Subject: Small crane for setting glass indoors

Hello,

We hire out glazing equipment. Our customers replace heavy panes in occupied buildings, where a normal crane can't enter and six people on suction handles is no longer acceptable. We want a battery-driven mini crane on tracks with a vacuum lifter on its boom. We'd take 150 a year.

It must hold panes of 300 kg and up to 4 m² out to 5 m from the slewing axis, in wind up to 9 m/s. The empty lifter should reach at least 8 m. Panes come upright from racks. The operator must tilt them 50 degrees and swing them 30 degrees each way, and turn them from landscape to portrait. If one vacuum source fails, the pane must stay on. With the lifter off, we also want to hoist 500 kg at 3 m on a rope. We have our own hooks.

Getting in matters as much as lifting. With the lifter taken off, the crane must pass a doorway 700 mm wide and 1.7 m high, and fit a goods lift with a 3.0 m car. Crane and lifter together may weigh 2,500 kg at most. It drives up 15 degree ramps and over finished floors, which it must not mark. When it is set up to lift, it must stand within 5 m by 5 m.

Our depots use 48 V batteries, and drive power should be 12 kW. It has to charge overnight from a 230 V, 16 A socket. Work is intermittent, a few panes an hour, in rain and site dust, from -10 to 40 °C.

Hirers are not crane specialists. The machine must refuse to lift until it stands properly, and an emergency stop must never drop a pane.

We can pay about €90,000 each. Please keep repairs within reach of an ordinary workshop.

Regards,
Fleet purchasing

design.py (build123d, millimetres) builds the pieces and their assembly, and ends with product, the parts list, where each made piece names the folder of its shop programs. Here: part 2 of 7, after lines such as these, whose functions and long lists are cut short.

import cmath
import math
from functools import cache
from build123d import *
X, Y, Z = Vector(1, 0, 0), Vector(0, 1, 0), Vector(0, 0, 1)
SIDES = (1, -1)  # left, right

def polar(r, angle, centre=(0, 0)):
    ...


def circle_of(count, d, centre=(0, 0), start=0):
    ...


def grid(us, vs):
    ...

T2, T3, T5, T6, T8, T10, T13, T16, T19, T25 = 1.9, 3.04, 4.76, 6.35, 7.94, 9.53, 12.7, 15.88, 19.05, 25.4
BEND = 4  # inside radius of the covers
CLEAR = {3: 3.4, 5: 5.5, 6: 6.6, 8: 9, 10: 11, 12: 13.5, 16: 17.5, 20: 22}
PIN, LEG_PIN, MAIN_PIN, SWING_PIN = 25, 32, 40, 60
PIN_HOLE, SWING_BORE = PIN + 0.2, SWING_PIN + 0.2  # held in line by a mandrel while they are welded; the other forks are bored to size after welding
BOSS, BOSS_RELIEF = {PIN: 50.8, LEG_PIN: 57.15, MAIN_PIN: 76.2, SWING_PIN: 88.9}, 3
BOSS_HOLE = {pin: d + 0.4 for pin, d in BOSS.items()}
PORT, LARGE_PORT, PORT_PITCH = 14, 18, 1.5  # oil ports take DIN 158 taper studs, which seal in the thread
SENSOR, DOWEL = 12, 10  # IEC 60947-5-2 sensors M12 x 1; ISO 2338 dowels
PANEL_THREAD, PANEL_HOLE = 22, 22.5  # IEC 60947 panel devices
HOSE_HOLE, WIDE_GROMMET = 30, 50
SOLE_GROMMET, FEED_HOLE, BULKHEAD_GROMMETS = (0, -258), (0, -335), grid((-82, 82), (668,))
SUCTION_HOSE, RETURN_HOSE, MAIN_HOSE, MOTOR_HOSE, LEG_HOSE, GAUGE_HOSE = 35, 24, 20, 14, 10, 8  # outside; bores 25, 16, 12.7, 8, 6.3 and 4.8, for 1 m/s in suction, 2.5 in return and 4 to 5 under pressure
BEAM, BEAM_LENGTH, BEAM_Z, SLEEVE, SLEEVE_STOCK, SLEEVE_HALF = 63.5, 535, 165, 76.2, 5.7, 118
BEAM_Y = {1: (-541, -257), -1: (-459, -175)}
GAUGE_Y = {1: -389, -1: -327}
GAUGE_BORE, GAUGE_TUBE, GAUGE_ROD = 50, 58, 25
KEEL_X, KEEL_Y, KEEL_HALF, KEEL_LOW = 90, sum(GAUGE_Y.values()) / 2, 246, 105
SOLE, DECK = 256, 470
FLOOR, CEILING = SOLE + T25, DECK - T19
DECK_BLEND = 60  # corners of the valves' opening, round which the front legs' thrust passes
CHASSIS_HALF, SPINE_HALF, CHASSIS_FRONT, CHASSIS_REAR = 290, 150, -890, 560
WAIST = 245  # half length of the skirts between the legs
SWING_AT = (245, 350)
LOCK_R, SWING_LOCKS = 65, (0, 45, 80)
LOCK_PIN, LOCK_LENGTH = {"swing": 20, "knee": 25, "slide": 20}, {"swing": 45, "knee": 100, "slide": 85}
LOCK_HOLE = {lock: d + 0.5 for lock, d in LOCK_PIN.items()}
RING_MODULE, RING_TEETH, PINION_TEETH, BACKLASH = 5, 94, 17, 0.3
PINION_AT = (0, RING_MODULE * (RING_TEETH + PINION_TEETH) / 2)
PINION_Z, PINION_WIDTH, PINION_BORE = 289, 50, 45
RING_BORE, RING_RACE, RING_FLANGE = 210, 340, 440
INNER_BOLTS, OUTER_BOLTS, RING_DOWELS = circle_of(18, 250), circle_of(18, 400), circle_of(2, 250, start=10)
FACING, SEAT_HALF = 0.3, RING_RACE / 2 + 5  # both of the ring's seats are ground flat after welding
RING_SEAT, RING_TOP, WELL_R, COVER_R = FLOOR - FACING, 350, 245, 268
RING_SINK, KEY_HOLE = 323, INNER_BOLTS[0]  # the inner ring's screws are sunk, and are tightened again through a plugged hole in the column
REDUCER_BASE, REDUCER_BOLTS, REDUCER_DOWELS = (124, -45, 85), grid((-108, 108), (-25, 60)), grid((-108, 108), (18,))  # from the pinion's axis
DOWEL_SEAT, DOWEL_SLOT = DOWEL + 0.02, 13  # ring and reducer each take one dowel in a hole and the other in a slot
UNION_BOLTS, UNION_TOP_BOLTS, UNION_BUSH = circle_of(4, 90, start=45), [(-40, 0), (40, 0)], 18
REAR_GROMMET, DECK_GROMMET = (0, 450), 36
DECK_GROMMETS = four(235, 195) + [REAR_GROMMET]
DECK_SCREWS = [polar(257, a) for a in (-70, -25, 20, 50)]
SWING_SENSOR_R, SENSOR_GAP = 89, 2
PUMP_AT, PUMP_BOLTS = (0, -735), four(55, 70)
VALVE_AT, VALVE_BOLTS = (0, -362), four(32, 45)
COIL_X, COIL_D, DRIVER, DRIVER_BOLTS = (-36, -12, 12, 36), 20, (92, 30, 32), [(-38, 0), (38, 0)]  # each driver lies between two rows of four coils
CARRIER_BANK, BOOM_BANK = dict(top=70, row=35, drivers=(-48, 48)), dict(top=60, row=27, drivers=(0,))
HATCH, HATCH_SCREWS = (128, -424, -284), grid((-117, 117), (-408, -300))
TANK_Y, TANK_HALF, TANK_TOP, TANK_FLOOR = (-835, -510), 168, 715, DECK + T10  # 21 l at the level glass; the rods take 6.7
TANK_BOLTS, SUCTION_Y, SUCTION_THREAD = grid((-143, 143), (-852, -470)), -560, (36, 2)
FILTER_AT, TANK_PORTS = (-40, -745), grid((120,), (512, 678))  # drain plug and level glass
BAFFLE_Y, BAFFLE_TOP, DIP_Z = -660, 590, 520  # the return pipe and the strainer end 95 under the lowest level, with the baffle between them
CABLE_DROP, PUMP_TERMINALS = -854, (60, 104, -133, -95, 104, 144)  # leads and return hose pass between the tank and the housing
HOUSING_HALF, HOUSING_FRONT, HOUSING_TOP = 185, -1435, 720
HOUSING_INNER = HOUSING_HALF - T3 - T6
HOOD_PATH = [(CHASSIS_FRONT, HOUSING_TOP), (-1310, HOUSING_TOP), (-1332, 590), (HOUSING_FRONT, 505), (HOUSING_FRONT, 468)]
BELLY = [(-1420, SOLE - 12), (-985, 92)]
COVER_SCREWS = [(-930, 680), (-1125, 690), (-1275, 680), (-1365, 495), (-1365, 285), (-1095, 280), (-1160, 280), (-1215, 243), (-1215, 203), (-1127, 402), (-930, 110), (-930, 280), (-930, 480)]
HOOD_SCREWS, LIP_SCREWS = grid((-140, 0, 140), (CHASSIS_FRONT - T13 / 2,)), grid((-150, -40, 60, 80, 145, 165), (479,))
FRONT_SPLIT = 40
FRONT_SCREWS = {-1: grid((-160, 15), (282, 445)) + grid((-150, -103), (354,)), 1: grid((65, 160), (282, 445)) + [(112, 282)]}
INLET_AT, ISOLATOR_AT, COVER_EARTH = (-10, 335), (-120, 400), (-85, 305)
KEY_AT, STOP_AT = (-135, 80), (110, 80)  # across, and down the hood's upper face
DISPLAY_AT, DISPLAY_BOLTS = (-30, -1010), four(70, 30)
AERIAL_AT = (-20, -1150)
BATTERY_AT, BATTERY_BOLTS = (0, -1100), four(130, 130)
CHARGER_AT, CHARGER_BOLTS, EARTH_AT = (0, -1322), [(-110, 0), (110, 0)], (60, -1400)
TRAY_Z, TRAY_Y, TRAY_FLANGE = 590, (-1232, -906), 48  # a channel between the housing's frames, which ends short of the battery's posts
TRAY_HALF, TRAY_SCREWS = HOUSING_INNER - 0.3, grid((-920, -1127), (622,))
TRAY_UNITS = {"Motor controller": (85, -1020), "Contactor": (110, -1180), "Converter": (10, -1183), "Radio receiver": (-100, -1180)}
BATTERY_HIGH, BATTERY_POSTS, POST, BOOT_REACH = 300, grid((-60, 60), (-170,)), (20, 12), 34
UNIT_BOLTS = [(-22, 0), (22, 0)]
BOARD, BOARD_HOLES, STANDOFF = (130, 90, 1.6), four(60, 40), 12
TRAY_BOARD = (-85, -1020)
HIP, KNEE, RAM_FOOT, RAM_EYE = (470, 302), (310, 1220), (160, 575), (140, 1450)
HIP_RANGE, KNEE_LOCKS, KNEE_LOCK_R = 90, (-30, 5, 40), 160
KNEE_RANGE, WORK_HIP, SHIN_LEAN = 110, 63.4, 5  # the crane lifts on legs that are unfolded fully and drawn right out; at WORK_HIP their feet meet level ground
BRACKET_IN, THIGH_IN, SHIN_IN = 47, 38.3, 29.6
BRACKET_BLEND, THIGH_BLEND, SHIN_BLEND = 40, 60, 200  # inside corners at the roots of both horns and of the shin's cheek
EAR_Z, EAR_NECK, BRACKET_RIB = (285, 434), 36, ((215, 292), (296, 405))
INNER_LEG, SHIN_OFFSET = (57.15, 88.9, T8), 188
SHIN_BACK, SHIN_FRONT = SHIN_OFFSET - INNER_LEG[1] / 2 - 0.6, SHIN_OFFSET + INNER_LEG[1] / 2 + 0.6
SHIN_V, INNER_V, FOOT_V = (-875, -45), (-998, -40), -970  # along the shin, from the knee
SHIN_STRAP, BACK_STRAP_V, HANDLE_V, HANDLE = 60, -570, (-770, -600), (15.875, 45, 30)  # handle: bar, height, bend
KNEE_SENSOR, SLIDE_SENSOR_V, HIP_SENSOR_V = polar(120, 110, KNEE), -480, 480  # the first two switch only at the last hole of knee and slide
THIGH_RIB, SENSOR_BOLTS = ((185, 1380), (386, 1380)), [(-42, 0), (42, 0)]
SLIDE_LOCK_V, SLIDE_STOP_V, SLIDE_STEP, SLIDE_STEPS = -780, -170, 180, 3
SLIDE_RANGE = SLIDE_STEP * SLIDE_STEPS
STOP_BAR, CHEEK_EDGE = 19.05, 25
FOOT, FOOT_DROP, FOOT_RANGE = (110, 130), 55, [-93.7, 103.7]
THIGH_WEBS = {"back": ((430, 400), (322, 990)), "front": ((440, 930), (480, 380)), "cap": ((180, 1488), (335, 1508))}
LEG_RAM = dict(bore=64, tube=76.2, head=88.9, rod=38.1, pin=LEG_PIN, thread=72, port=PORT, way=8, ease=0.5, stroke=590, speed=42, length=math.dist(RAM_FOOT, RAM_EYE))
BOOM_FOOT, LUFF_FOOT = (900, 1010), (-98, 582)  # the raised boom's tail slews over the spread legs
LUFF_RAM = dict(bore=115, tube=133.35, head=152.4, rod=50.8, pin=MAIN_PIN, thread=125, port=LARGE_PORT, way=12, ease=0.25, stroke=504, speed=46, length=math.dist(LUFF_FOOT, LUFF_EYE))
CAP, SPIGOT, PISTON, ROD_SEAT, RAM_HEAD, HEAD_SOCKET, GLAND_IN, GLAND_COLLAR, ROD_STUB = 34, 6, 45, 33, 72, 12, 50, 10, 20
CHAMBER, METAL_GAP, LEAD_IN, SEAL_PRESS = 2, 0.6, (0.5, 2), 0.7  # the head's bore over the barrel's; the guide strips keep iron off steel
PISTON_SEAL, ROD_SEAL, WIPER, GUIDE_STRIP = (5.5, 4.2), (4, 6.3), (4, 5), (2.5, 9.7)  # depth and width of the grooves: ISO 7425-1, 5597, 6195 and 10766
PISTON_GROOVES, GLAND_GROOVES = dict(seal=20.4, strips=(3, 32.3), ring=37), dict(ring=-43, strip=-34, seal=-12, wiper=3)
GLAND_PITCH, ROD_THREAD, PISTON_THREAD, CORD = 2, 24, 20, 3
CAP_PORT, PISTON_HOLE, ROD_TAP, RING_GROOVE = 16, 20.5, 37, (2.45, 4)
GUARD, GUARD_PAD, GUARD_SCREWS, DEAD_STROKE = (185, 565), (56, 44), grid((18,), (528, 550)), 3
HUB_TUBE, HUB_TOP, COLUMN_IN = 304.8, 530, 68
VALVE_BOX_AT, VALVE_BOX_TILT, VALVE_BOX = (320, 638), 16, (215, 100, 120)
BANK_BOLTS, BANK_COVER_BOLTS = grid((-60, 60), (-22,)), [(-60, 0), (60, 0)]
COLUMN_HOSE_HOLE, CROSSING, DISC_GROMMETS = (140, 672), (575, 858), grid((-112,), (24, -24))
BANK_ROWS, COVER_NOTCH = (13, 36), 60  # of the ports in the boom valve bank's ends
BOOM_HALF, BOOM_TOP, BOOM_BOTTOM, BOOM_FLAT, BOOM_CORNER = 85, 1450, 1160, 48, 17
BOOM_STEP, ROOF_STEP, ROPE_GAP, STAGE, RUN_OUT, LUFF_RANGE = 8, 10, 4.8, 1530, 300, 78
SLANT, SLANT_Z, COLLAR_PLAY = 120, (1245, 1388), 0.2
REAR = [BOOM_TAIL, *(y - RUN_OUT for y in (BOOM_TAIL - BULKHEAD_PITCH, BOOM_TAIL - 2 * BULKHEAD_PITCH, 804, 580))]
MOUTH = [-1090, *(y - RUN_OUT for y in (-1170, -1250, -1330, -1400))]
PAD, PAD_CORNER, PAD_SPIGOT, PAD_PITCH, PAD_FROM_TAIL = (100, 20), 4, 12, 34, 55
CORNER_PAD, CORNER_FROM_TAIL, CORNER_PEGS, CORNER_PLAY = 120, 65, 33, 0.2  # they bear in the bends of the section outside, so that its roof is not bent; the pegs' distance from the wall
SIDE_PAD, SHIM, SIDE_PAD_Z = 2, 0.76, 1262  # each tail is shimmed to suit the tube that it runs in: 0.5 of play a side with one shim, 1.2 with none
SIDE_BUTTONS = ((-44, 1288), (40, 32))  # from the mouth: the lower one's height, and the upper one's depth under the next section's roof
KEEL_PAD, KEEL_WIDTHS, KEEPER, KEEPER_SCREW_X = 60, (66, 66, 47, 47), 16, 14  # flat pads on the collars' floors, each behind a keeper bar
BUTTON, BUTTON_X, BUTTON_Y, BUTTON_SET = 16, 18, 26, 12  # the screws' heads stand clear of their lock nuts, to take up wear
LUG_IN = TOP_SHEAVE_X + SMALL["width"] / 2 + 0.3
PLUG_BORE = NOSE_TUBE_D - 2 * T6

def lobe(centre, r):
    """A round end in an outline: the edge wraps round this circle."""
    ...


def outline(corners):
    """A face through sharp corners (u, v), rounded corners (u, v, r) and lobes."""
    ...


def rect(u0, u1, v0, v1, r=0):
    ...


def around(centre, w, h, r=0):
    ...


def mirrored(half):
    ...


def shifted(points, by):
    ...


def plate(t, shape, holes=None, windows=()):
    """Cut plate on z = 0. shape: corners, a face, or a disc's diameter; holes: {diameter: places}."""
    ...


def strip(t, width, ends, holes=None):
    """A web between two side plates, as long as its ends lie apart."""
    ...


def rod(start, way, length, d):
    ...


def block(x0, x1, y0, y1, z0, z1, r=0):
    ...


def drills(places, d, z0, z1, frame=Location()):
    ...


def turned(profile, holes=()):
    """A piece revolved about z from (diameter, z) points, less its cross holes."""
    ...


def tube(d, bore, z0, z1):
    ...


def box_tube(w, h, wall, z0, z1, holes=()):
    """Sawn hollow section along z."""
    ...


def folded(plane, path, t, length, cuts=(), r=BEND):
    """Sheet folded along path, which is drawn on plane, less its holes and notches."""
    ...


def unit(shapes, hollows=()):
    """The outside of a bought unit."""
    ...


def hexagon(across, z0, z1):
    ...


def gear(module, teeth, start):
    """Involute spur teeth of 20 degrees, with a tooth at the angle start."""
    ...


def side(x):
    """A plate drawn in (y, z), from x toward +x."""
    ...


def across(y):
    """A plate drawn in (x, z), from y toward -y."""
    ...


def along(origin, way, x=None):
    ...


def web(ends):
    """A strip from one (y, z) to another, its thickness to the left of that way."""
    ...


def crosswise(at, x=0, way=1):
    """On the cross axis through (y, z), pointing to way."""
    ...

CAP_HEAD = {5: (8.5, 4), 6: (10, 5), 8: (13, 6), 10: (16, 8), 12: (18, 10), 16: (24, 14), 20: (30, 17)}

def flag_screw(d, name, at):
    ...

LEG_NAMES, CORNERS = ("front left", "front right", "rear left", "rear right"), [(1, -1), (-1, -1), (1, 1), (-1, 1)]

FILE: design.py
PIVOTS = [(sx * SWING_AT[0], sy * SWING_AT[1]) for sx, sy in CORNERS]


def lock_place(corner, swing, r=LOCK_R):
    """Where the tail of a leg's bracket stands when the leg is swung out."""
    sx, sy = corner
    return sx * (SWING_AT[0] - r * math.sin(math.radians(swing))), sy * (SWING_AT[1] - r * math.cos(math.radians(swing)))


SWING_SENSORS = [lock_place(corner, SWING_LOCKS[1], SWING_SENSOR_R) for corner in CORNERS]
SWING_FLAG_SCREWS = [(sx * x, sy * y) for sx, sy in CORNERS for x, y in [flag_screw(SWING_PIN, "swing", SWING_AT)]]


def chassis_plan():
    x, y, edge = *SWING_AT, SPINE_HALF + 8
    return mirrored([(edge, CHASSIS_FRONT), (edge, -y - 80, 30), lobe((x, -y), 55), (CHASSIS_HALF + 8, -WAIST), (CHASSIS_HALF + 8, WAIST), lobe((x, y), 55), (edge, y + 80, 30), (edge, CHASSIS_REAR + 8, 15)])


def swing_slot(corner):
    """The stop screw's head meets the ends of this slot."""
    w, spare = 13, math.degrees((13 - CAP_HEAD[12][0] / 2) / LOCK_R)
    pivot = Vector(*PIVOTS[CORNERS.index(corner)])
    a, b, c = (Vector(*lock_place(corner, swing)) for swing in (spare, SWING_LOCKS[-1] / 2, SWING_LOCKS[-1] - spare))
    rim = lambda p, s: p + (p - pivot).normalized() * s * w
    tip = lambda p: p + (p - pivot).cross(Z).normalized() * math.copysign(w, (p - pivot).cross(Z).dot(p - b))
    face = Face(Wire([*(Edge.make_three_point_arc(rim(a, s), rim(b, s), rim(c, s)) for s in SIDES), *(Edge.make_three_point_arc(rim(p, 1), tip(p), rim(p, -1)) for p in (a, c))]))
    return face if face.normal_at().Z > 0 else -face


def sole_blank(bore):
    screws = shifted(PUMP_BOLTS, PUMP_AT) + shifted(VALVE_BOLTS, VALVE_AT) + UNION_BOLTS
    holes = {bore: PIVOTS, 16: INNER_BOLTS, DOWEL: RING_DOWELS, CLEAR[10]: screws, WIDE_GROMMET: [SOLE_GROMMET, FEED_HOLE, (0, 0), PINION_AT]}
    return plate(T25, chassis_plan(), holes, [*map(swing_slot, CORNERS), around((0, -620), 172, 50, 24)])


def make_sole_plate():
    return unit([sole_blank(SWING_BORE)], [block(-SEAT_HALF, SEAT_HALF, -SEAT_HALF, SEAT_HALF, T25 - FACING, T25)])


def make_deck_plate(bore=SWING_BORE):
    neck, rim = 52, math.sqrt(WELL_R**2 - 52**2)
    well = Face(Wire([Edge.make_three_point_arc((neck, rim), (0, -WELL_R), (-neck, rim)), Edge.make_line((-neck, rim), (-neck, PINION_AT[1])),
                      Edge.make_three_point_arc((-neck, PINION_AT[1]), (0, PINION_AT[1] + neck), (neck, PINION_AT[1])), Edge.make_line((neck, PINION_AT[1]), (neck, rim))]))
    locks = [lock_place(c, a) for c in CORNERS for a in SWING_LOCKS]
    holes = {bore: PIVOTS, LOCK_HOLE["swing"]: locks, 12: shifted(REDUCER_BOLTS, PINION_AT) + SWING_SENSORS, DOWEL: shifted(REDUCER_DOWELS, PINION_AT), 8: TANK_BOLTS + SWING_FLAG_SCREWS,
             6: mirrored(DECK_SCREWS) + HATCH_SCREWS, DECK_GROMMET: DECK_GROMMETS}
    return plate(T19, chassis_plan(), holes, [well if well.normal_at().Z > 0 else -well, mirrored([(124, CABLE_DROP - 16, 8), (124, CABLE_DROP + 24, 8), (105, CABLE_DROP + 24, 8), (105, VALVE_AT[1] + 64, DECK_BLEND)])])


def make_valve_hatch():
    """Over the carrier's valves, for their hoses and hand overrides."""
    half, front, rear = HATCH
    return plate(T3, rect(-half, half, front, rear, 8), {CLEAR[6]: HATCH_SCREWS})


def make_skirt():
    return plate(T19, rect(-WAIST, WAIST, FLOOR, CEILING))


def make_cross_web():
    return plate(T19, rect(SPINE_HALF, CHASSIS_HALF - T19, FLOOR, CEILING))


def make_front_web():
    """With a hand hole at the suction hose, and slots that cool the motor"""
    middle = (FLOOR + CEILING) / 2
    return plate(T19, rect(CHASSIS_FRONT, T19 - WAIST, FLOOR, CEILING), windows=[around((SUCTION_Y, middle), 120, 90, 40), *(around((y, middle), 22, 90, 10) for y in (-700, -750, -800))])


def make_rear_web():
    return plate(T19, rect(WAIST - T19, CHASSIS_REAR, FLOOR, CEILING))


def make_tail_plate():
    return plate(T19, rect(T19 - SPINE_HALF, SPINE_HALF - T19, FLOOR, CEILING))


def make_keel_plate():
    """One gauge cylinder passes through it; the other's pin goes in through the notch. The right one is turned end for end."""
    y, sill = GAUGE_Y[-1], BEAM_Z + LUG_IN + T8
    sleeves = [around(((a + b) / 2, BEAM_Z), abs(a - b) + SLEEVE + 0.3, SLEEVE + 0.3, 9) for a, b in zip(*BEAM_Y.values())]
    shape = [(KEEL_Y - KEEL_HALF, SOLE), (KEEL_Y - KEEL_HALF, KEEL_LOW, 20), (KEEL_Y + KEEL_HALF, KEEL_LOW, 20), (KEEL_Y + KEEL_HALF, SOLE), (y + 18, SOLE), (y + 18, sill, 5), (y - 18, sill, 5), (y - 50, SOLE)]
    r = GAUGE_TUBE / 2 + 2
    cylinder = [(BEAM_Y[-1][0], BEAM_Z + r), (BEAM_Y[-1][0], BEAM_Z - r), lobe((GAUGE_Y[1], BEAM_Z), r)]
    return plate(T19, shape, {}, [*sleeves, cylinder])


def make_keel_sleeve():
    return box_tube(SLEEVE, SLEEVE, SLEEVE_STOCK, -SLEEVE_HALF, SLEEVE_HALF)


def make_deck_cover():
    """Half of the ring that closes the slewing gear's well."""
    half, front, _ = REDUCER_BASE
    with BuildSketch() as ring:
        Circle(COVER_R)
        Circle(HUB_TUBE / 2 + 3, mode=Mode.SUBTRACT)
        add([outline(rect(-COVER_R, 0.5, -COVER_R, COVER_R)), outline(rect(-half, half + 1, PINION_AT[1] + front - 1, 2 * COVER_R, 3))], mode=Mode.SUBTRACT)
    return plate(T3, ring.face(), {CLEAR[6]: DECK_SCREWS})


# ---------------------------------------------------------------- power housing
BULKHEAD_FACE = CHASSIS_FRONT - T13
HOOD_UNDER = HOUSING_TOP - T3
FRONT_FRAME_Y = HOUSING_FRONT + T3 + T6


def housing_profile(inset):
    """The housing from the side, inset under the hood."""
    (_, top), brow, ledge, nose, _ = HOOD_PATH
    return [(CHASSIS_FRONT, top - inset), (brow[0] + inset, top - inset, 8), (ledge[0] + inset, ledge[1] - inset / 2, 8), (HOUSING_FRONT + inset, nose[1] - inset / 2, 8)]


def vent(at):
    """Air rises through the shelf, past the charger and the tray, and out at the bulkhead"""
    return [lobe((at[0] + dx, at[1]), 7) for dx in (-20, 20)]


def make_housing_bulkhead():
    tapped = [rod((x, HOOD_UNDER, T13 / 2), -Y, 16, 6) for x, _ in HOOD_SCREWS]
    wall = plate(T13, rect(-HOUSING_INNER, HOUSING_INNER, BELLY[1][1], HOOD_UNDER), {WIDE_GROMMET: BULKHEAD_GROMMETS}, [vent((x, 680)) for x in (-140, 0, 140)])
    return unit([wall], tapped)


HOUSING_SIDE = housing_profile(T3 + 1) + [(HOUSING_FRONT + T3 + 1, SOLE - 6), (BELLY[1][0], BELLY[1][1] - 8, 40), (CHASSIS_FRONT, BELLY[1][1] - 8)]


def make_housing_frame():
    return plate(T6, HOUSING_SIDE, {6: COVER_SCREWS + TRAY_SCREWS}, [rect(-1280, -1147, 315, 655, 30), rect(-1107, -965, 315, 655, 30)])


def make_battery_shelf():
    holes = {CLEAR[10]: shifted(BATTERY_BOLTS, BATTERY_AT), CLEAR[6]: shifted(CHARGER_BOLTS, CHARGER_AT), 6: [EARTH_AT]}
    return plate(T13, rect(-HOUSING_INNER, HOUSING_INNER, FRONT_FRAME_Y, BULKHEAD_FACE), holes, [vent((x, -1368)) for x in (-105, -35, 35, 105)])


def make_belly_plate():
    """Skid plate, with holes for the driver under the battery's and the charger's screws."""
    (y0, z0), (y1, z1) = BELLY
    stretch = math.dist(*BELLY) / (y1 - y0)
    screws = shifted(BATTERY_BOLTS, BATTERY_AT) + shifted(CHARGER_BOLTS, CHARGER_AT)
    return strip(T6, 2 * HOUSING_INNER, BELLY, {34: [(x, (y - y0) * stretch) for x, y in screws if y < y1 - 30]})


def make_front_frame():
    holes = {6: LIP_SCREWS + FRONT_SCREWS[1] + FRONT_SCREWS[-1], 50: [ISOLATOR_AT]}
    return plate(T6, rect(-HOUSING_INNER, HOUSING_INNER, SOLE, 495), holes, [rect(80, 145, 300, 430, 15), [lobe(INLET_AT, 25), lobe(COVER_EARTH, 25)]])


def make_side_cover():
    return plate(T3, HOUSING_SIDE, {CLEAR[6]: COVER_SCREWS})


HOOD_FACE = web((HOOD_PATH[1], HOOD_PATH[2]))  # the hood's upper front face, z inward


def make_hood():
    cuts = drills(HOOD_SCREWS + shifted(DISPLAY_BOLTS, DISPLAY_AT), CLEAR[6], HOOD_UNDER, HOUSING_TOP) + drills([DISPLAY_AT], HOSE_HOLE, HOOD_UNDER, HOUSING_TOP)
    cuts += drills(LIP_SCREWS, CLEAR[6], -T3, 0, across(HOUSING_FRONT)) + drills([KEY_AT, STOP_AT], PANEL_HOLE, -1, T3 + 1, HOOD_FACE) + drills([AERIAL_AT], PANEL_HOLE, HOOD_UNDER, HOUSING_TOP)
    return folded(Plane.YZ.offset(-HOUSING_HALF), HOOD_PATH, T3, 2 * HOUSING_HALF, cuts)


def make_socket_cover():
    return plate(T3, rect(-HOUSING_HALF, FRONT_SPLIT - 1, SOLE + 2, HOOD_PATH[-1][1] - 1, 3), {CLEAR[6]: FRONT_SCREWS[-1], PANEL_HOLE: [INLET_AT, ISOLATOR_AT], 6: [COVER_EARTH]})


def make_service_cover():
    return plate(T3, rect(FRONT_SPLIT + 1, HOUSING_HALF, SOLE + 2, HOOD_PATH[-1][1] - 1, 3), {CLEAR[6]: FRONT_SCREWS[1]})


def make_electrics_tray():
    cuts = drills([p for at in TRAY_UNITS.values() for p in shifted(UNIT_BOLTS, at)], CLEAR[6], TRAY_Z, TRAY_Z + T3)
    cuts += drills(shifted(BOARD_HOLES, TRAY_BOARD), 4.2, TRAY_Z, TRAY_Z + T3) + drills(TRAY_SCREWS, CLEAR[6], -TRAY_HALF, TRAY_HALF, side(0))
    path = [(-TRAY_HALF, TRAY_Z + TRAY_FLANGE), (-TRAY_HALF, TRAY_Z), (TRAY_HALF, TRAY_Z), (TRAY_HALF, TRAY_Z + TRAY_FLANGE)]
    return folded(Plane.XZ.offset(-TRAY_Y[1]), path, T3, TRAY_Y[1] - TRAY_Y[0], cuts)


def make_tank_base():
    half, front, ear = TANK_HALF + 6, TANK_Y[0] - 6, TANK_BOLTS[0][1] - 14
    shape = mirrored([(126, front, 4), (126, ear, 8), (half, ear, 8), (half, HATCH[1] - 1, 12)])
    return plate(T10, shape, {CLEAR[8]: TANK_BOLTS, SUCTION_THREAD[0]: [(0, SUCTION_Y)]})


def make_tank_shell():
    path = [(TANK_Y[1], TANK_FLOOR), (TANK_Y[1], TANK_TOP), (TANK_Y[0], TANK_TOP), (TANK_Y[0], TANK_FLOOR)]
    return folded(Plane.YZ.offset(T3 - TANK_HALF), path, T3, 2 * (TANK_HALF - T3), drills([FILTER_AT], HOSE_HOLE, TANK_TOP - T3, TANK_TOP) + drills(TANK_PORTS, HOSE_HOLE, 0, T3, across(TANK_Y[1])))


def make_tank_end():
    return plate(T3, [(TANK_Y[0], TANK_FLOOR), (TANK_Y[1], TANK_FLOOR), (TANK_Y[1], TANK_TOP, BEND + T3), (TANK_Y[0], TANK_TOP, BEND + T3)])


def make_tank_baffle():
    """Returning oil rises over it and sheds its air; the notches let the tank drain."""
    half = TANK_HALF - T3 - 0.5
    return plate(T3, mirrored([(half - 25, TANK_FLOOR), (half, TANK_FLOOR + 25), (half, BAFFLE_TOP)]))


def make_filler_pad():
    return plate(T10, 56, {PANEL_THREAD: [(0, 0)]})


def make_return_filter():
    dip = DIP_Z - TANK_TOP - T10
    return turned([(0, dip), (19, dip), (19, -10), (PANEL_THREAD, -10), (PANEL_THREAD, 0), (80, 0), (80, 58), (68, 64), (0, 64)])


def make_drain_plug():
    return unit([rod((0, 0, 0), -Z, 9, PANEL_THREAD), hexagon(27, 0, 9)])


def make_level_glass():
    return unit([rod((0, 0, 0), -Z, 9, PANEL_THREAD), hexagon(27, 0, 7)], [rod((0, 0, 5), Z, 2, 17)])


def make_suction_union():
    return unit([rod((0, 0, 0), -Z, 12, SUCTION_THREAD[0]), rod((0, 0, 0), -Z, DIP_Z - DECK, 32), hexagon(46, 0, 12), rod((0, 0, 12), Z, 14, SUCTION_HOSE)])


def make_earth_lug():
    return unit([tube(12, 6.4, 0, 1), block(-16, -5, -3, 3, 0, 1), rod((-10, 0, 2.5), -X, 9, 5)])


def make_power_pack():
    """Motor with its foot and terminal box, bell housing and gear pump, along y."""
    return unit([block(-70, 70, -90, 90, 0, 18, 8), rod((0, -125, 88), Y, 235, 170), rod((0, 110, 88), Y, 45, 110), block(-42, 42, 155, 235, 45, 130, 12), block(*PUMP_TERMINALS, 4)], drills(PUMP_BOLTS, 10, 0, 18))


def coils(bank):
    """Two to each spool, each with a pin that works it by hand."""
    places = [(middle + x, s * bank["row"]) for middle in bank["drivers"] for x in COIL_X for s in SIDES]
    return drills(places, COIL_D, bank["top"], bank["top"] + 50) + drills(places, 6, bank["top"] + 50, bank["top"] + 54)


def driver_bolts(bank):
    return [(middle + x, y) for middle in bank["drivers"] for x, y in DRIVER_BOLTS]


def make_carrier_valve():
    top = CARRIER_BANK["top"]
    return unit([block(-98, 98, -60, 60, 0, top, 4), *coils(CARRIER_BANK)], drills(VALVE_BOLTS, 10, 0, 18) + drills(driver_bolts(CARRIER_BANK), 6, top - 15, top))


def make_valve_driver():
    length, w, h = DRIVER
    return unit([block(-length / 2, length / 2, -w / 2, w / 2, 0, h, 4)], drills(DRIVER_BOLTS, CLEAR[6], 0, h) + drills(DRIVER_BOLTS, 11, 8, h))


def cased(w, length, h, bolts=UNIT_BOLTS, d=6, extras=()):
    """A sealed unit that is screwed on from below."""
    return unit([block(-w / 2, w / 2, -length / 2, length / 2, 0, h, min(w, length) / 12), *extras], drills(bolts, d, 0, 2 * d))


def make_traction_battery():
    return cased(330, 370, BATTERY_HIGH, BATTERY_BOLTS, 10, drills(BATTERY_POSTS, POST[0], BATTERY_HIGH, BATTERY_HIGH + POST[1]))


def make_terminal_boot():
    """Pushed over a post and its lugs; the leads leave along x."""
    d, spout = POST[0], (0, 0, POST[1] + 2)
    return unit([rod((0, 0, 0), Z, 28, d + 8), rod(spout, X, BOOT_REACH, d + 6)], [rod((0, 0, 0), Z, 25, d - 0.4), rod(spout, X, BOOT_REACH, d - 0.6)])


def make_charger():
    return cased(290, 60, 190, CHARGER_BOLTS, extras=[block(x - 2, x + 2, -38, -30, 20, 170) for x in range(-120, 121, 30)])


def make_motor_controller():
    return cased(130, 170, 55, extras=drills(grid((-45, -22, 0, 22, 45), (60,)), 12, 55, 65))


def make_contactor():
    return cased(66, 60, 70, extras=drills([(-16, 0), (16, 0)], 10, 70, 82))


def make_converter():
    return cased(80, 90, 35, extras=[block(x - 1.5, x + 1.5, -38, 38, 35, 43) for x in range(-30, 31, 12)])


def make_radio_receiver():
    return cased(100, 70, 40, extras=drills([(35, 0)], 8, 40, 48))


def make_limiter_display():
    keys = [rod((-80, -55, z), -Y, 4, 14) for z in (18, 35, 52, 69)]
    return unit([cased(200, 110, 86, DISPLAY_BOLTS, extras=keys)], [block(-55, 85, -55, -53, 14, 74)])


def panel_device(face, behind=30):
    """A panel device's M22 bush and body under its face."""
    return unit([rod((0, 0, 0), -Z, 15, PANEL_THREAD), rod((0, 0, 0), -Z, behind, 18), *face])


def make_panel_nut():
    return unit([hexagon(27, 0, 6)], drills([(0, 0)], PANEL_THREAD, 0, 6))


def make_stop_button():
    return panel_device([turned([(0, 0), (30, 0), (30, 6), (20, 6), (20, 16), (38, 16), (38, 24), (28, 29), (0, 29)])], 40)


def make_key_switch():
    return panel_device([rod((0, 0, 0), Z, 8, 28), block(-2, 2, -9, 9, 8, 20)])


def make_lamp():
    return panel_device([turned([(0, 0), (29, 0), (29, 12), (22, 19), (0, 21)])])


def make_battery_meter():
    return panel_device([block(-23, 23, -15, 15, 0, 6, 2)])


def make_charging_socket():
    return panel_device([block(-13, 13, -42, 42, 0, 14, 10), rod((0, 0, 14), Z, 6, 20)])


def make_mains_inlet():
    return panel_device([turned([(0, 0), (64, 0), (64, 6), (56, 14), (0, 16)])])


def make_isolator():
    return panel_device([rod((0, 0, 0), Z, 16, 44), block(-9, 9, -12, 62, 16, 30, 6)])


def make_aerial():
    return panel_device([turned([(0, 0), (52, 0), (52, 10), (40, 16), (0, 16)])], 20)


def make_sounder():
    return panel_device([turned([(0, 0), (30, 0), (30, 10), (26, 12), (0, 12)])])


def make_control_board():
    """Six switched outputs and four inputs; the same board serves the carrier and the head"""
    return plate(BOARD[2], around((0, 0), *BOARD[:2]), {3.2: BOARD_HOLES})


# ================================================================ legs
def in_shin(u, v, knee=0):
    """A point of the shin, in the leg's (y, z)."""
    return polar(math.hypot(u, v), math.degrees(math.atan2(v, u)) + SHIN_LEAN + knee, KNEE)


KNEE_HOLES = [polar(KNEE_LOCK_R, a, KNEE) for a in KNEE_LOCKS]
STOP_BARS = [in_shin(SHIN_BACK - T6 - STOP_BAR / 2, -765), in_shin(150, CHEEK_EDGE + STOP_BAR / 2, KNEE_RANGE)]


def make_bracket_plate():
    low, top = EAR_Z[0] - 1, EAR_Z[1] + T13 + 1
    shape = [(EAR_NECK, low), (330, low, 60), lobe(HIP, 46), (550, 345, 40), (520, 405, 40), (355, top, 40), lobe(RAM_FOOT, 45), (100, top, BRACKET_BLEND), (EAR_NECK, top)]
    return plate(T8, shape, {LEG_PIN: [HIP, RAM_FOOT], 8: [flag_screw(LEG_PIN, "hip", HIP), flag_screw(LEG_PIN, "ram foot", RAM_FOOT)]})


def bracket_ear(tail, tail_hole):
    wide, neck = BRACKET_IN + T8 + 2, EAR_NECK - 0.3
    half = [(wide, -32, 30), (wide, neck), (BRACKET_IN, neck), (BRACKET_IN, 320)]
    return plate(T13, [lobe((0, -LOCK_R), tail), *mirrored(half)], {BOSS_HOLE[SWING_PIN]: [(0, 0)], tail_hole: [(0, -LOCK_R)]})


def make_upper_ear():
    """Its tail is the swing sensor's target."""
    return bracket_ear(29, LOCK_HOLE["swing"])


def make_lower_ear():
    return bracket_ear(23, 12)


def make_thigh_plate():
    shape = [lobe(HIP, 46), (530, 430, 200), (462, 960, 200), (465, 1060, 60), (515, 1170, 90), (512, 1300, 90), (350, 1525, 40), lobe(RAM_EYE, 46),
             (205, 1338, 20), (272, 1300, THIGH_BLEND), (258, 1200, 60), (310, 990, 200), (418, 400, 200)]
    flags = [flag_screw(LEG_PIN, "knee", KNEE), flag_screw(LEG_PIN, "ram eye", RAM_EYE)]
    return plate(T8, shape, {BOSS_HOLE[LEG_PIN]: [HIP], LEG_PIN: [KNEE, RAM_EYE], 8: flags, SENSOR: [KNEE_SENSOR], LOCK_HOLE["knee"]: KNEE_HOLES, STOP_BAR + 0.3: STOP_BARS})


def rib(length, high):
    return plate(T10, [(0, 0), (length, 0), (length - 12, high, 10), (12, high, 10)])


def make_thigh_rib():
    return rib(math.dist(*THIGH_RIB), 16)


def make_bracket_rib():
    return rib(math.dist(*BRACKET_RIB), 12)


def make_thigh_back():
    return strip(T6, 2 * THIGH_IN, THIGH_WEBS["back"], {6: [(v, HIP_SENSOR_V + u) for u, v in SENSOR_BOLTS]})


def make_thigh_front():
    return strip(T6, 2 * THIGH_IN, THIGH_WEBS["front"])


def make_thigh_cap():
    return strip(T6, 2 * THIGH_IN, THIGH_WEBS["cap"])


def make_stop_bar():
    return tube(STOP_BAR, 0, -THIGH_IN - T8, THIGH_IN + T8)


def make_lock_ring():
    return plate(T5, 52, {34: [(0, 0)]})


def make_shin_plate():
    back, front, open_hole = SHIN_BACK - T6, SHIN_FRONT + T6, polar(KNEE_LOCK_R, KNEE_LOCKS[-1] - SHIN_LEAN - KNEE_RANGE)
    shape = [(back, SHIN_V[0]), (front, SHIN_V[0]), (front, -36, 15), (185, CHEEK_EDGE, 15), (62, CHEEK_EDGE, 10), lobe((0, 0), 46), lobe(open_hole, 36), (back, -260, SHIN_BLEND)]
    return plate(T8, shape, {BOSS_HOLE[LEG_PIN]: [(0, 0)], LOCK_HOLE["knee"]: [(KNEE_LOCK_R, 0), open_hole], LOCK_HOLE["slide"]: [(SHIN_OFFSET, SLIDE_LOCK_V)], SENSOR: [(SHIN_OFFSET, SLIDE_SENSOR_V)]})


def make_shin_front():
    return plate(T6, rect(-SHIN_IN, SHIN_IN, *SHIN_V))


def make_shin_back():
    """The inner leg's stop screw runs in the slot."""
    slot = [lobe((0, SLIDE_STOP_V - 1), 6), lobe((0, SLIDE_STOP_V - SLIDE_RANGE + 1), 6)]
    return plate(T6, rect(-SHIN_IN, SHIN_IN, *SHIN_V), windows=[slot])


def make_shin_strap():
    """Backs the shin where the extended inner leg bears on it: across the slot, and at the mouth."""
    return plate(T10, around((0, 0), 2 * (SHIN_IN + T8) - 2, SHIN_STRAP, 4))


def staple(d, high, bend, span):
    """Round bar bent to a U, which stands on z = 0."""
    with BuildPart() as bar:
        with BuildLine(Plane.XZ) as line:
            FilletPolyline((0, 0), (0, high), (span, high), (span, 0), radius=bend)
        with BuildSketch():
            Circle(d / 2)
        sweep(path=line.line)
    return bar.part


def make_leg_handle():
    return staple(*HANDLE, HANDLE_V[1] - HANDLE_V[0])


def make_leg_sensor():
    """z = 0 is its face; the lead leaves its head sideways."""
    return turned([(0, 0), (SENSOR, 0), (SENSOR, 32), (14, 32), (14, 44), (12, 46), (0, 46)])


def make_sensor_nut():
    return unit([hexagon(17, 0, 4)], drills([(0, 0)], SENSOR, 0, 4))


def make_inner_leg():
    w, h, wall = INNER_LEG
    locks = [rod((-w, 0, SLIDE_LOCK_V + k * SLIDE_STEP), X, 2 * w, LOCK_HOLE["slide"]) for k in range(SLIDE_STEPS + 1)]
    return box_tube(w, h, wall, *INNER_V, [*locks, rod((-w, 0, FOOT_V), X, 2 * w, PIN), rod((0, 0, SLIDE_STOP_V), -Y, h, 6)])


def make_foot_plate():
    return plate(T10, around((0, 0), *FOOT, 15))


def make_foot_lug():
    return plate(T10, [(-40, -FOOT_DROP), (40, -FOOT_DROP), lobe((0, 0), 25)], {PIN_HOLE: [(0, 0)]})


def make_lock_pin(lock):
    d, length = LOCK_PIN[lock], LOCK_LENGTH[lock]
    grip = turned([(0, -length), (d - 3, -length), (d - 0.1, 2 - length), (d - 0.1, 0), (d + 7, 0), (d + 7, 8), (12, 10), (0, 10)])
    return unit([grip, Pos(0, -22, 7) * Solid.make_torus(19, 2)])


GUARD_SEAT = across(-LEG_RAM["tube"] / 2)


def make_guard_pad():
    return plate(T10, around((0, (GUARD_SCREWS[0][1] + GUARD_SCREWS[1][1]) / 2), *GUARD_PAD, 4), {6: GUARD_SCREWS})


def make_ram_guard():
    half, face = LEG_RAM["tube"] / 2 + 0.5 + T3, LEG_RAM["tube"] / 2 + T10 + T3
    return folded(Plane.XY.offset(GUARD[0]), [(-half, 18), (-half, -face), (half, -face), (half, 18)], T3, GUARD[1] - GUARD[0], drills(GUARD_SCREWS, CLEAR[6], T10, T10 + T3, GUARD_SEAT))


# ================================================================ cylinders, along z from the foot pin, ports toward -y
def ram_levels(ram):
    """Where the cap, the barrel, the head, the piston and the rod's eye stub begin."""
    cap = BOSS[ram["pin"]] / 2
    piston = cap + CAP + SPIGOT + DEAD_STROKE
    return dict(cap=cap, barrel=cap + CAP, piston=piston, head=piston + PISTON + ram["stroke"], stub=ram["length"] - cap - ROD_STUB)


def head_port(ram):
    return 4 + ram["port"] / 2

def ram_cap(ram):
    d, spigot, thread, way = ram["tube"], ram["bore"] - 0.2, ram["port"], ram["way"]
    core, floor = thread - PORT_PITCH, CAP_PORT - thread / 2
    profile = [(0, 0), (d - 6, 0), (d, 3), (d, CAP), (spigot, CAP), (spigot, CAP + SPIGOT - 1), (spigot - 2, CAP + SPIGOT), (way, CAP + SPIGOT), (way, floor + 1), (0, floor + 1 - 0.3 * way)]
    port = turned([(0, 0), (thread, 0), (thread, 20), (core, 20), (core, d / 2), (0, d / 2 + 0.3 * core)])
    return turned(profile, [along((0, -d / 2, CAP_PORT), Y) * port])


def ram_barrel(ram):
    """Honed after welding, with a lead-in at the head's end."""
    at, d, bore = ram_levels(ram), ram["tube"], ram["bore"]
    top = round(at["head"] - at["barrel"])
    return turned([(bore, 0), (d, 0), (d, top), (bore + ram["ease"], top), (bore, top - LEAD_IN[1])])


def ram_head(ram):
    """Its socket centres it on the barrel. The port opens into a chamber that the piston's seal does not touch, between two lead-in cones."""
    d, bore, thread, socket = ram["head"], ram["bore"], ram["thread"], ram["tube"] + 0.2
    throat, chamber, relief, core = bore + 0.8 * ram["ease"], bore + CHAMBER, thread + 0.4, thread - GLAND_PITCH
    cone = round((core - chamber) / 2 / math.tan(math.radians(20)))
    profile = [(socket, -HEAD_SOCKET), (d, -HEAD_SOCKET), (d, RAM_HEAD), (thread, RAM_HEAD), (thread, RAM_HEAD - 22), (relief, RAM_HEAD - 22), (relief, RAM_HEAD - 26), (core, RAM_HEAD - 26),
               (chamber, RAM_HEAD - 26 - cone), (chamber, 3), (throat, 0.5), (throat, 0), (socket, 0)]
    return turned(profile, [rod((0, 0, head_port(ram)), -Y, d, ram["port"])])


def groove(rim, d, z, size):
    """A groove from z upward, whose depth counts from the sliding diameter d; rim is the metal beside it."""
    depth, width = size
    floor = d + math.copysign(2 * depth, rim - d)
    return [(rim, z), (floor, z), (floor, z + width), (rim, z + width)]


def ram_gland(ram):
    """z = 0 is the shoulder that seats on the head; two holes take a pin spanner. The nose stops the piston short of the oil port."""
    d, chamber, thread, bar, at = ram["head"], ram["bore"] + CHAMBER, ram["thread"], ram["rod"], GLAND_GROOVES
    pilot, bore = chamber - 0.1, bar + METAL_GAP
    outside = [(bore + 12, -RAM_HEAD), (bore + 12, -GLAND_IN), (pilot - 2, -GLAND_IN), (pilot, 2 - GLAND_IN), *groove(pilot, chamber, at["ring"], (0.85 * CORD, 4)), (pilot, -22), (thread - 2.6, -22), (thread, -20.7),
               (thread, -4), (thread - 3, -4), (thread - 3, 0), (d, 0), (d, GLAND_COLLAR - 2), (d - 4, GLAND_COLLAR)]
    inside = [(bore, -RAM_HEAD), *groove(bore, bar, at["strip"], GUIDE_STRIP), *groove(bore, bar, at["seal"], ROD_SEAL), *groove(bore, bar, at["wiper"], WIPER)[:3], (bar + 4, at["wiper"] + WIPER[1]), (bar + 4, GLAND_COLLAR)]
    return turned(outside + inside[::-1], drills(circle_of(2, (d + bore) / 2), 6, GLAND_COLLAR - 6, GLAND_COLLAR))


def ram_piston(ram):
    """The rod's ground end is centred in the counterbore, where an O-ring in a closed groove seals on it against pressure from either side."""
    bore, hole, sink, pilot = ram["bore"], PISTON_HOLE, CAP_HEAD[PISTON_THREAD][0] + 2, ram["rod"] + 0.04
    d, (first, second) = bore - METAL_GAP, PISTON_GROOVES["strips"]
    outside = [(d - 2, 0), (d, 1), *groove(d, bore, first, GUIDE_STRIP), *groove(d, bore, PISTON_GROOVES["seal"], PISTON_SEAL), *groove(d, bore, second, GUIDE_STRIP), (d, PISTON - 1), (d - 2, PISTON)]
    inside = [(pilot, PISTON), *groove(pilot, ram["rod"], PISTON_GROOVES["ring"], RING_GROOVE)[::-1], (pilot, ROD_SEAT), (hole, ROD_SEAT), (hole, PISTON_THREAD + 1), (sink, PISTON_THREAD + 1), (sink, 0)]
    return turned(outside + inside)


def rod_length(ram):
    at = ram_levels(ram)
    return at["stub"] - at["piston"] - ROD_SEAT


def ram_rod(ram):
    d, top, (ease, lead) = ram["rod"], rod_length(ram), LEAD_IN
    return turned([(0, ROD_TAP), (PISTON_THREAD, ROD_TAP), (PISTON_THREAD, 0), (d - 1.8 * ease, 0), (d, lead), (d, top - lead), (d - 1.8 * ease, top), (ROD_THREAD, top), (ROD_THREAD, top - 40), (0, top - 40)])


def lip_seal(d, size, way):
    """Free shape of a seal that stands in its groove from z = 0, with its lip outward (way 1) or inward (-1) past the sliding diameter d."""
    depth, width = size
    floor, heel, lip = d - 2 * way * depth, d - way * depth, d + 2 * way * SEAL_PRESS
    return turned([(floor, 0.2), (heel, 0.2), (lip, 0.4 * width), (lip, 0.6 * width), (heel, width - 0.2), (floor, width - 0.2)])


def make_piston_seal(ram):
    return lip_seal(ram["bore"], PISTON_SEAL, 1)


def make_rod_seal(ram):
    return lip_seal(ram["rod"], ROD_SEAL, -1)


def make_wiper(ram):
    d, (depth, width) = ram["rod"], WIPER
    return turned([(d + 2 * depth, 0.1), (d + 2 * depth, width - 0.1), (d + 3.6, width - 0.1), (d + 3.6, width + 2), (d - SEAL_PRESS, width + 4), (d - SEAL_PRESS, width + 2.5), (d + 2, 0.1)])


def make_guide_strip(d, way):
    depth, width = GUIDE_STRIP
    return tube(*sorted((d - 0.06 * way, d - 2 * depth * way), reverse=True), 0.1, width - 0.1)


def ram_stub(ram):
    d = ram["rod"]
    return turned([(0, -28), (ROD_THREAD - 4, -28), (ROD_THREAD, -26), (ROD_THREAD, -6), (ROD_THREAD - 4, -6), (ROD_THREAD - 4, 0), (d, 0), (d, ROD_STUB), (0, ROD_STUB)])


def make_leg_cap():
    return ram_cap(LEG_RAM)


def make_leg_barrel():
    return ram_barrel(LEG_RAM)


def make_leg_head():
    return ram_head(LEG_RAM)


def make_leg_gland():
    return ram_gland(LEG_RAM)


def make_leg_piston():
    return ram_piston(LEG_RAM)


def make_leg_rod():
    return ram_rod(LEG_RAM)


def make_leg_stub():
    return ram_stub(LEG_RAM)


def make_luff_cap():
    return ram_cap(LUFF_RAM)


def make_luff_barrel():
    return ram_barrel(LUFF_RAM)


def make_luff_head():
    return ram_head(LUFF_RAM)


def make_luff_gland():
    return ram_gland(LUFF_RAM)


def make_luff_piston():
    return ram_piston(LUFF_RAM)


def make_luff_rod():
    return ram_rod(LUFF_RAM)


def make_luff_stub():
    return ram_stub(LUFF_RAM)


def make_holding_valve():
    """z = 0 is the cap's skin. Both hoses enter the block; the rod side's oil pilots it open, and goes on through a pipe."""
    return unit([rod((0, 0, 0), -Z, 12, PORT), rod((0, 0, 0), Z, 8, 19), block(-26, 26, -20, 20, 8, 44, 3), rod((0, 0, 44), Z, 16, 18)])


def make_luff_valve():
    """As the legs' valve, for 30 l/min; both hoses enter from the right."""
    return unit([rod((0, 0, 0), -Z, 12, LARGE_PORT), rod((0, 0, 0), Z, 8, 24), block(-30, 30, -30, 40, 8, 58, 3), rod((0, 0, 58), Z, 16, 18)])


def make_port_elbow(port):
    return unit([rod((0, 0, 0), -Z, 10, port), hexagon(port + 5, 0, 7), rod((0, 0, 7), Z, port + 4, port + 2), rod((0, 0, port + 3), -Y, port + 8, port)])


# ================================================================ slewing gear and column
def dowel_seats(dowels, z0, z1):
    """A hole for the first dowel, and for the second a slot that points at it."""
    hole, slot = (Vector(*at, z0) for at in dowels)
    face = along(slot, Z, hole - slot) * SlotOverall(DOWEL_SLOT, DOWEL_SEAT).face()
    return [rod(hole, Z, z1 - z0, DOWEL_SEAT), Solid.extrude(face, (0, 0, z1 - z0))]


def make_ring_inner():
    return unit([tube(RING_RACE - 0.4, RING_BORE, RING_SEAT, RING_TOP - 9)],
                drills(INNER_BOLTS, CLEAR[16], RING_SEAT, RING_SINK) + drills(INNER_BOLTS, 26, RING_SINK, RING_TOP) + dowel_seats(RING_DOWELS, RING_SEAT, RING_SEAT + 18))


def make_ring_outer():
    with BuildPart() as ring:
        with BuildSketch(Plane.XY.offset(PINION_Z + 1)):
            add(gear(RING_MODULE, RING_TEETH, 90 + 180 / RING_TEETH))
        extrude(amount=PINION_WIDTH - 2)
        with BuildSketch(Plane.XY.offset(PINION_Z + 1)):
            Circle(RING_FLANGE / 2)
        extrude(amount=RING_TOP - PINION_Z - 1)
        add(drills([(0, 0)], RING_RACE, 0, RING_TOP) + drills(OUTER_BOLTS, 16, RING_TOP - 32, RING_TOP), mode=Mode.SUBTRACT)
    return ring.part


KEY, KEY_TOP = 14, PINION_BORE / 2 + 3.8  # two DIN 6885 keys 14 x 9


def make_pinion():
    with BuildPart() as pinion:
        with BuildSketch():
            add(gear(RING_MODULE, PINION_TEETH, 0))
            fillet(vertices().group_by(lambda v: round(math.hypot(v.X, v.Y)))[0], RING_MODULE / 2)
            Circle(PINION_BORE / 2, mode=Mode.SUBTRACT)
            add(outline(rect(-KEY_TOP, KEY_TOP, -KEY / 2, KEY / 2)), mode=Mode.SUBTRACT)
        extrude(amount=PINION_WIDTH)
    return pinion.part


def make_pinion_washer():
    return plate(T3, 60, {CLEAR[10]: [(0, 0)]})


WORM_AT = (100, DECK + 41)  # behind the output shaft, and above the floor


def make_slew_reducer():
    """Worm reducer with its orbital motor at one end and its brake at the other, standing on the deck; x and y from the output shaft."""
    half, front, rear = REDUCER_BASE
    body = [block(-half, half, front, rear, DECK, DECK + 14, 10), rod((0, 0, DECK + 14), Z, 60, 160), rod((0, 0, DECK + 4), -Z, 95, 84),
            rod((-70, *WORM_AT), X, 140, 66), rod((70, *WORM_AT), X, 70, 54), rod((-70, *WORM_AT), -X, 22, 58)]
    return unit(body, [rod((0, 0, 300), Z, DECK - 300 + 30, 55.1), *drills(REDUCER_BOLTS, CLEAR[12], DECK, DECK + 14), *dowel_seats(REDUCER_DOWELS, DECK, DECK + 14)])


def make_slew_shaft():
    shoulder = PINION_Z + PINION_WIDTH
    shaft = turned([(0, PINION_Z + 22), (10, PINION_Z + 22), (10, PINION_Z), (PINION_BORE - 0.04, PINION_Z), (PINION_BORE - 0.04, shoulder), (55, shoulder), (55, DECK + 29.9), (0, DECK + 29.9)])
    return unit([shaft, block(0.2 - KEY_TOP, KEY_TOP - 0.2, 0.04 - KEY / 2, KEY / 2 - 0.04, PINION_Z + 2, shoulder - 2)], [rod((0, 0, PINION_Z), Z, 22, 10)])


UNION_TOP = HUB_TOP - T25 - 2


def make_union_stem():
    return unit([rod((0, 0, RING_SEAT), Z, 40, 116), rod((0, 0, RING_SEAT), Z, 190, 60)], drills(UNION_BOLTS, 10, RING_SEAT, RING_SEAT + 18))


def make_union_sleeve():
    return unit([rod((0, 0, UNION_TOP), -Z, UNION_TOP - RING_SEAT - 41, 100)], [rod((0, 0, RING_SEAT), Z, 190.5, 60.1), *drills(UNION_TOP_BOLTS, 8, UNION_TOP - 20, UNION_TOP)])


def make_union_bush():
    """Rubber on a steel tube: it turns the union's sleeve without loading its seals."""
    return turned([(8.2, 0), (12, 0), (12, 2), (UNION_BUSH, 2), (UNION_BUSH, T25 + 2), (12, T25 + 2), (12, T25 + 4), (8.2, T25 + 4)])


FLANGE_TOP = RING_TOP + T25 - FACING


def make_column_flange(t=T25 - FACING):
    return plate(t, RING_FLANGE, {270: [(0, 0)], CLEAR[16]: OUTER_BOLTS})


def make_column_hub():
    return tube(HUB_TUBE, HUB_TUBE - 2 * T13, FLANGE_TOP, HUB_TOP - T25)


def make_column_disc():
    return plate(T25, 318, {46: [(0, 0)], DECK_GROMMET: DISC_GROMMETS, UNION_BUSH: UNION_TOP_BOLTS, PLUG_BORE: [KEY_HOLE]})


COLUMN_WEB, COLUMN_BLEND = ((170, 600), (810, 868)), 120
UPPER_WEB, UPPER_WEB_BEND = [(180, 670), (490, 893), (815, 893)], 16


def make_column_plate():
    shape = [(-135, HUB_TOP), (135, HUB_TOP), (160, 582, COLUMN_BLEND), (850, 865, 120), lobe(BOOM_FOOT, 66), (812, 966, 50), (400, 915, 120), (130, 765, 120), lobe(LUFF_FOOT, 55)]
    return plate(T16, shape, {BOSS_HOLE[MAIN_PIN]: [BOOM_FOOT], MAIN_PIN: [LUFF_FOOT], 8: [flag_screw(MAIN_PIN, "luff foot", LUFF_FOOT)], WIDE_GROMMET: [COLUMN_HOSE_HOLE, CROSSING]})


def make_column_web():
    return strip(T13, 2 * COLUMN_IN, COLUMN_WEB)


def make_upper_column_web():
    """Closes the column to a box against twist, under the luff cylinder and the winch; both ends stay open and drain"""
    return folded(Plane.YZ.offset(-COLUMN_IN), UPPER_WEB, T6, 2 * COLUMN_IN, r=UPPER_WEB_BEND)


def make_valve_plate():
    w, h, _ = VALVE_BOX
    return plate(T6, rect(-w / 2, w / 2, -h / 2, h / 2 + 60, 6), {CLEAR[8]: BANK_BOLTS})


def make_boom_valve():
    deep, top = VALVE_BOX[2] - T3, BOOM_BANK["top"]
    tapped_holes = drills(BANK_BOLTS, 8, 0, 16) + drills(BANK_COVER_BOLTS, 6, deep - 14, deep) + drills(driver_bolts(BOOM_BANK), 6, top - 15, top)
    return unit([block(-80, 80, -38, 38, 0, top, 3), *coils(BOOM_BANK), *drills(BANK_COVER_BOLTS, 16, top, deep)], tapped_holes)


def make_cover_hinge():
    return unit([block(-26, 26, -16, 16, 0, 2, 2), rod((-26, 0, 4), X, 52, 7)])


def make_valve_cover():
    w, h, deep = VALVE_BOX
    path = [(h / 2, 1), (h / 2, deep), (-h / 2, deep), (-h / 2, 70)]
    return folded(Plane.YZ.offset(T3 - w / 2), path, T3, w - 2 * T3, drills(BANK_COVER_BOLTS, CLEAR[6], deep - T3, deep))


def make_valve_cover_end():
    _, h, deep = VALVE_BOX
    notch = [(-h / 2 + 10, 1), (-h / 2 + 10, COVER_NOTCH, 10), (h / 2 - 10, COVER_NOTCH, 10), (h / 2 - 10, 1)]
    return plate(T3, [(-h / 2, 1), *notch, (h / 2, 1), (h / 2, deep, BEND + T3), (-h / 2, deep, BEND + T3)])


# ================================================================ boom
def boom_path(k, inset=0):
    """Half of section k's hexagon, inset from its outside."""
    step = k * BOOM_STEP + inset
    half, flat = BOOM_HALF - step, BOOM_FLAT - step * math.tan(math.radians(30))
    bottom, top = BOOM_BOTTOM + step, BOOM_TOP - k * ROOF_STEP - ROPE_GAP * (k == 4) - inset
    return [(0, bottom), (flat, bottom), (half, bottom + (half - flat) * math.tan(math.radians(60))), (half, top), (0, top)]


def collar_path(k):
    return boom_path(k, -T6 - COLLAR_PLAY)


def slant(y, beyond):
    """All that lies past a mouth whose top is at y."""
    low, high = SLANT_Z
    corners = [(y, 1600), (y, high), (y - SLANT, low), (y - SLANT, 1100), (y + beyond, 1100), (y + beyond, 1600)]
    return Solid.extrude(side(-200) * outline(corners), X * 400)


def pad_seats(k, s):
    """Frames of the two pegged wear pads at the tail of one half of section k, z away from its wall."""
    half, top = boom_path(k)[3]
    pegs, ahead = (CORNER_PEGS, CORNER_FROM_TAIL) if k < 4 else (BOOM_CORNER + PAD[1] / 2, PAD_FROM_TAIL)
    return {"top": along((s * (half - pegs), REAR[k] - ahead, top), Z, -Y * s), "side": along((s * half, REAR[k] - PAD_FROM_TAIL, SIDE_PAD_Z), X * s, Y)} if k else {}


def side_seats(k):
    """On the side walls of the section that runs in collar k, pointing outward."""
    if k == 4:
        return []
    (half, top), ((y0, z0), (y1, down)) = boom_path(k + 1)[3], SIDE_BUTTONS
    return [crosswise((MOUTH[k] + y, z), s * half, s) for s in SIDES for y, z in ((y0, z0), (y1, top - down))]


def keel_seat(k):
    """The front edge of the floor inside collar k."""
    return Pos(0, MOUTH[k] - SLANT, boom_path(k, -COLLAR_PLAY)[0][1])


def button_seats(k):
    """On the roof of the first two collars, where screws set the play over the next section."""
    return [Pos(s * BUTTON_X, MOUTH[k] + BUTTON_Y, collar_path(k)[-1][1]) for s in SIDES if k < 2]


PAD_SPIGOTS = grid((-PAD_PITCH, 0, PAD_PITCH), (0,))
KEEPER_SCREWS = grid((-KEEPER_SCREW_X, KEEPER_SCREW_X), (KEEPER / 2,))
SHEAVE_SLOT = (-LUG_IN, LUG_IN, MOUTH[3] - 10, MOUTH[3] + 72, 1400, 1500)


def handed(path, s):
    return path if s > 0 else [(-x, z) for x, z in reversed(path)]
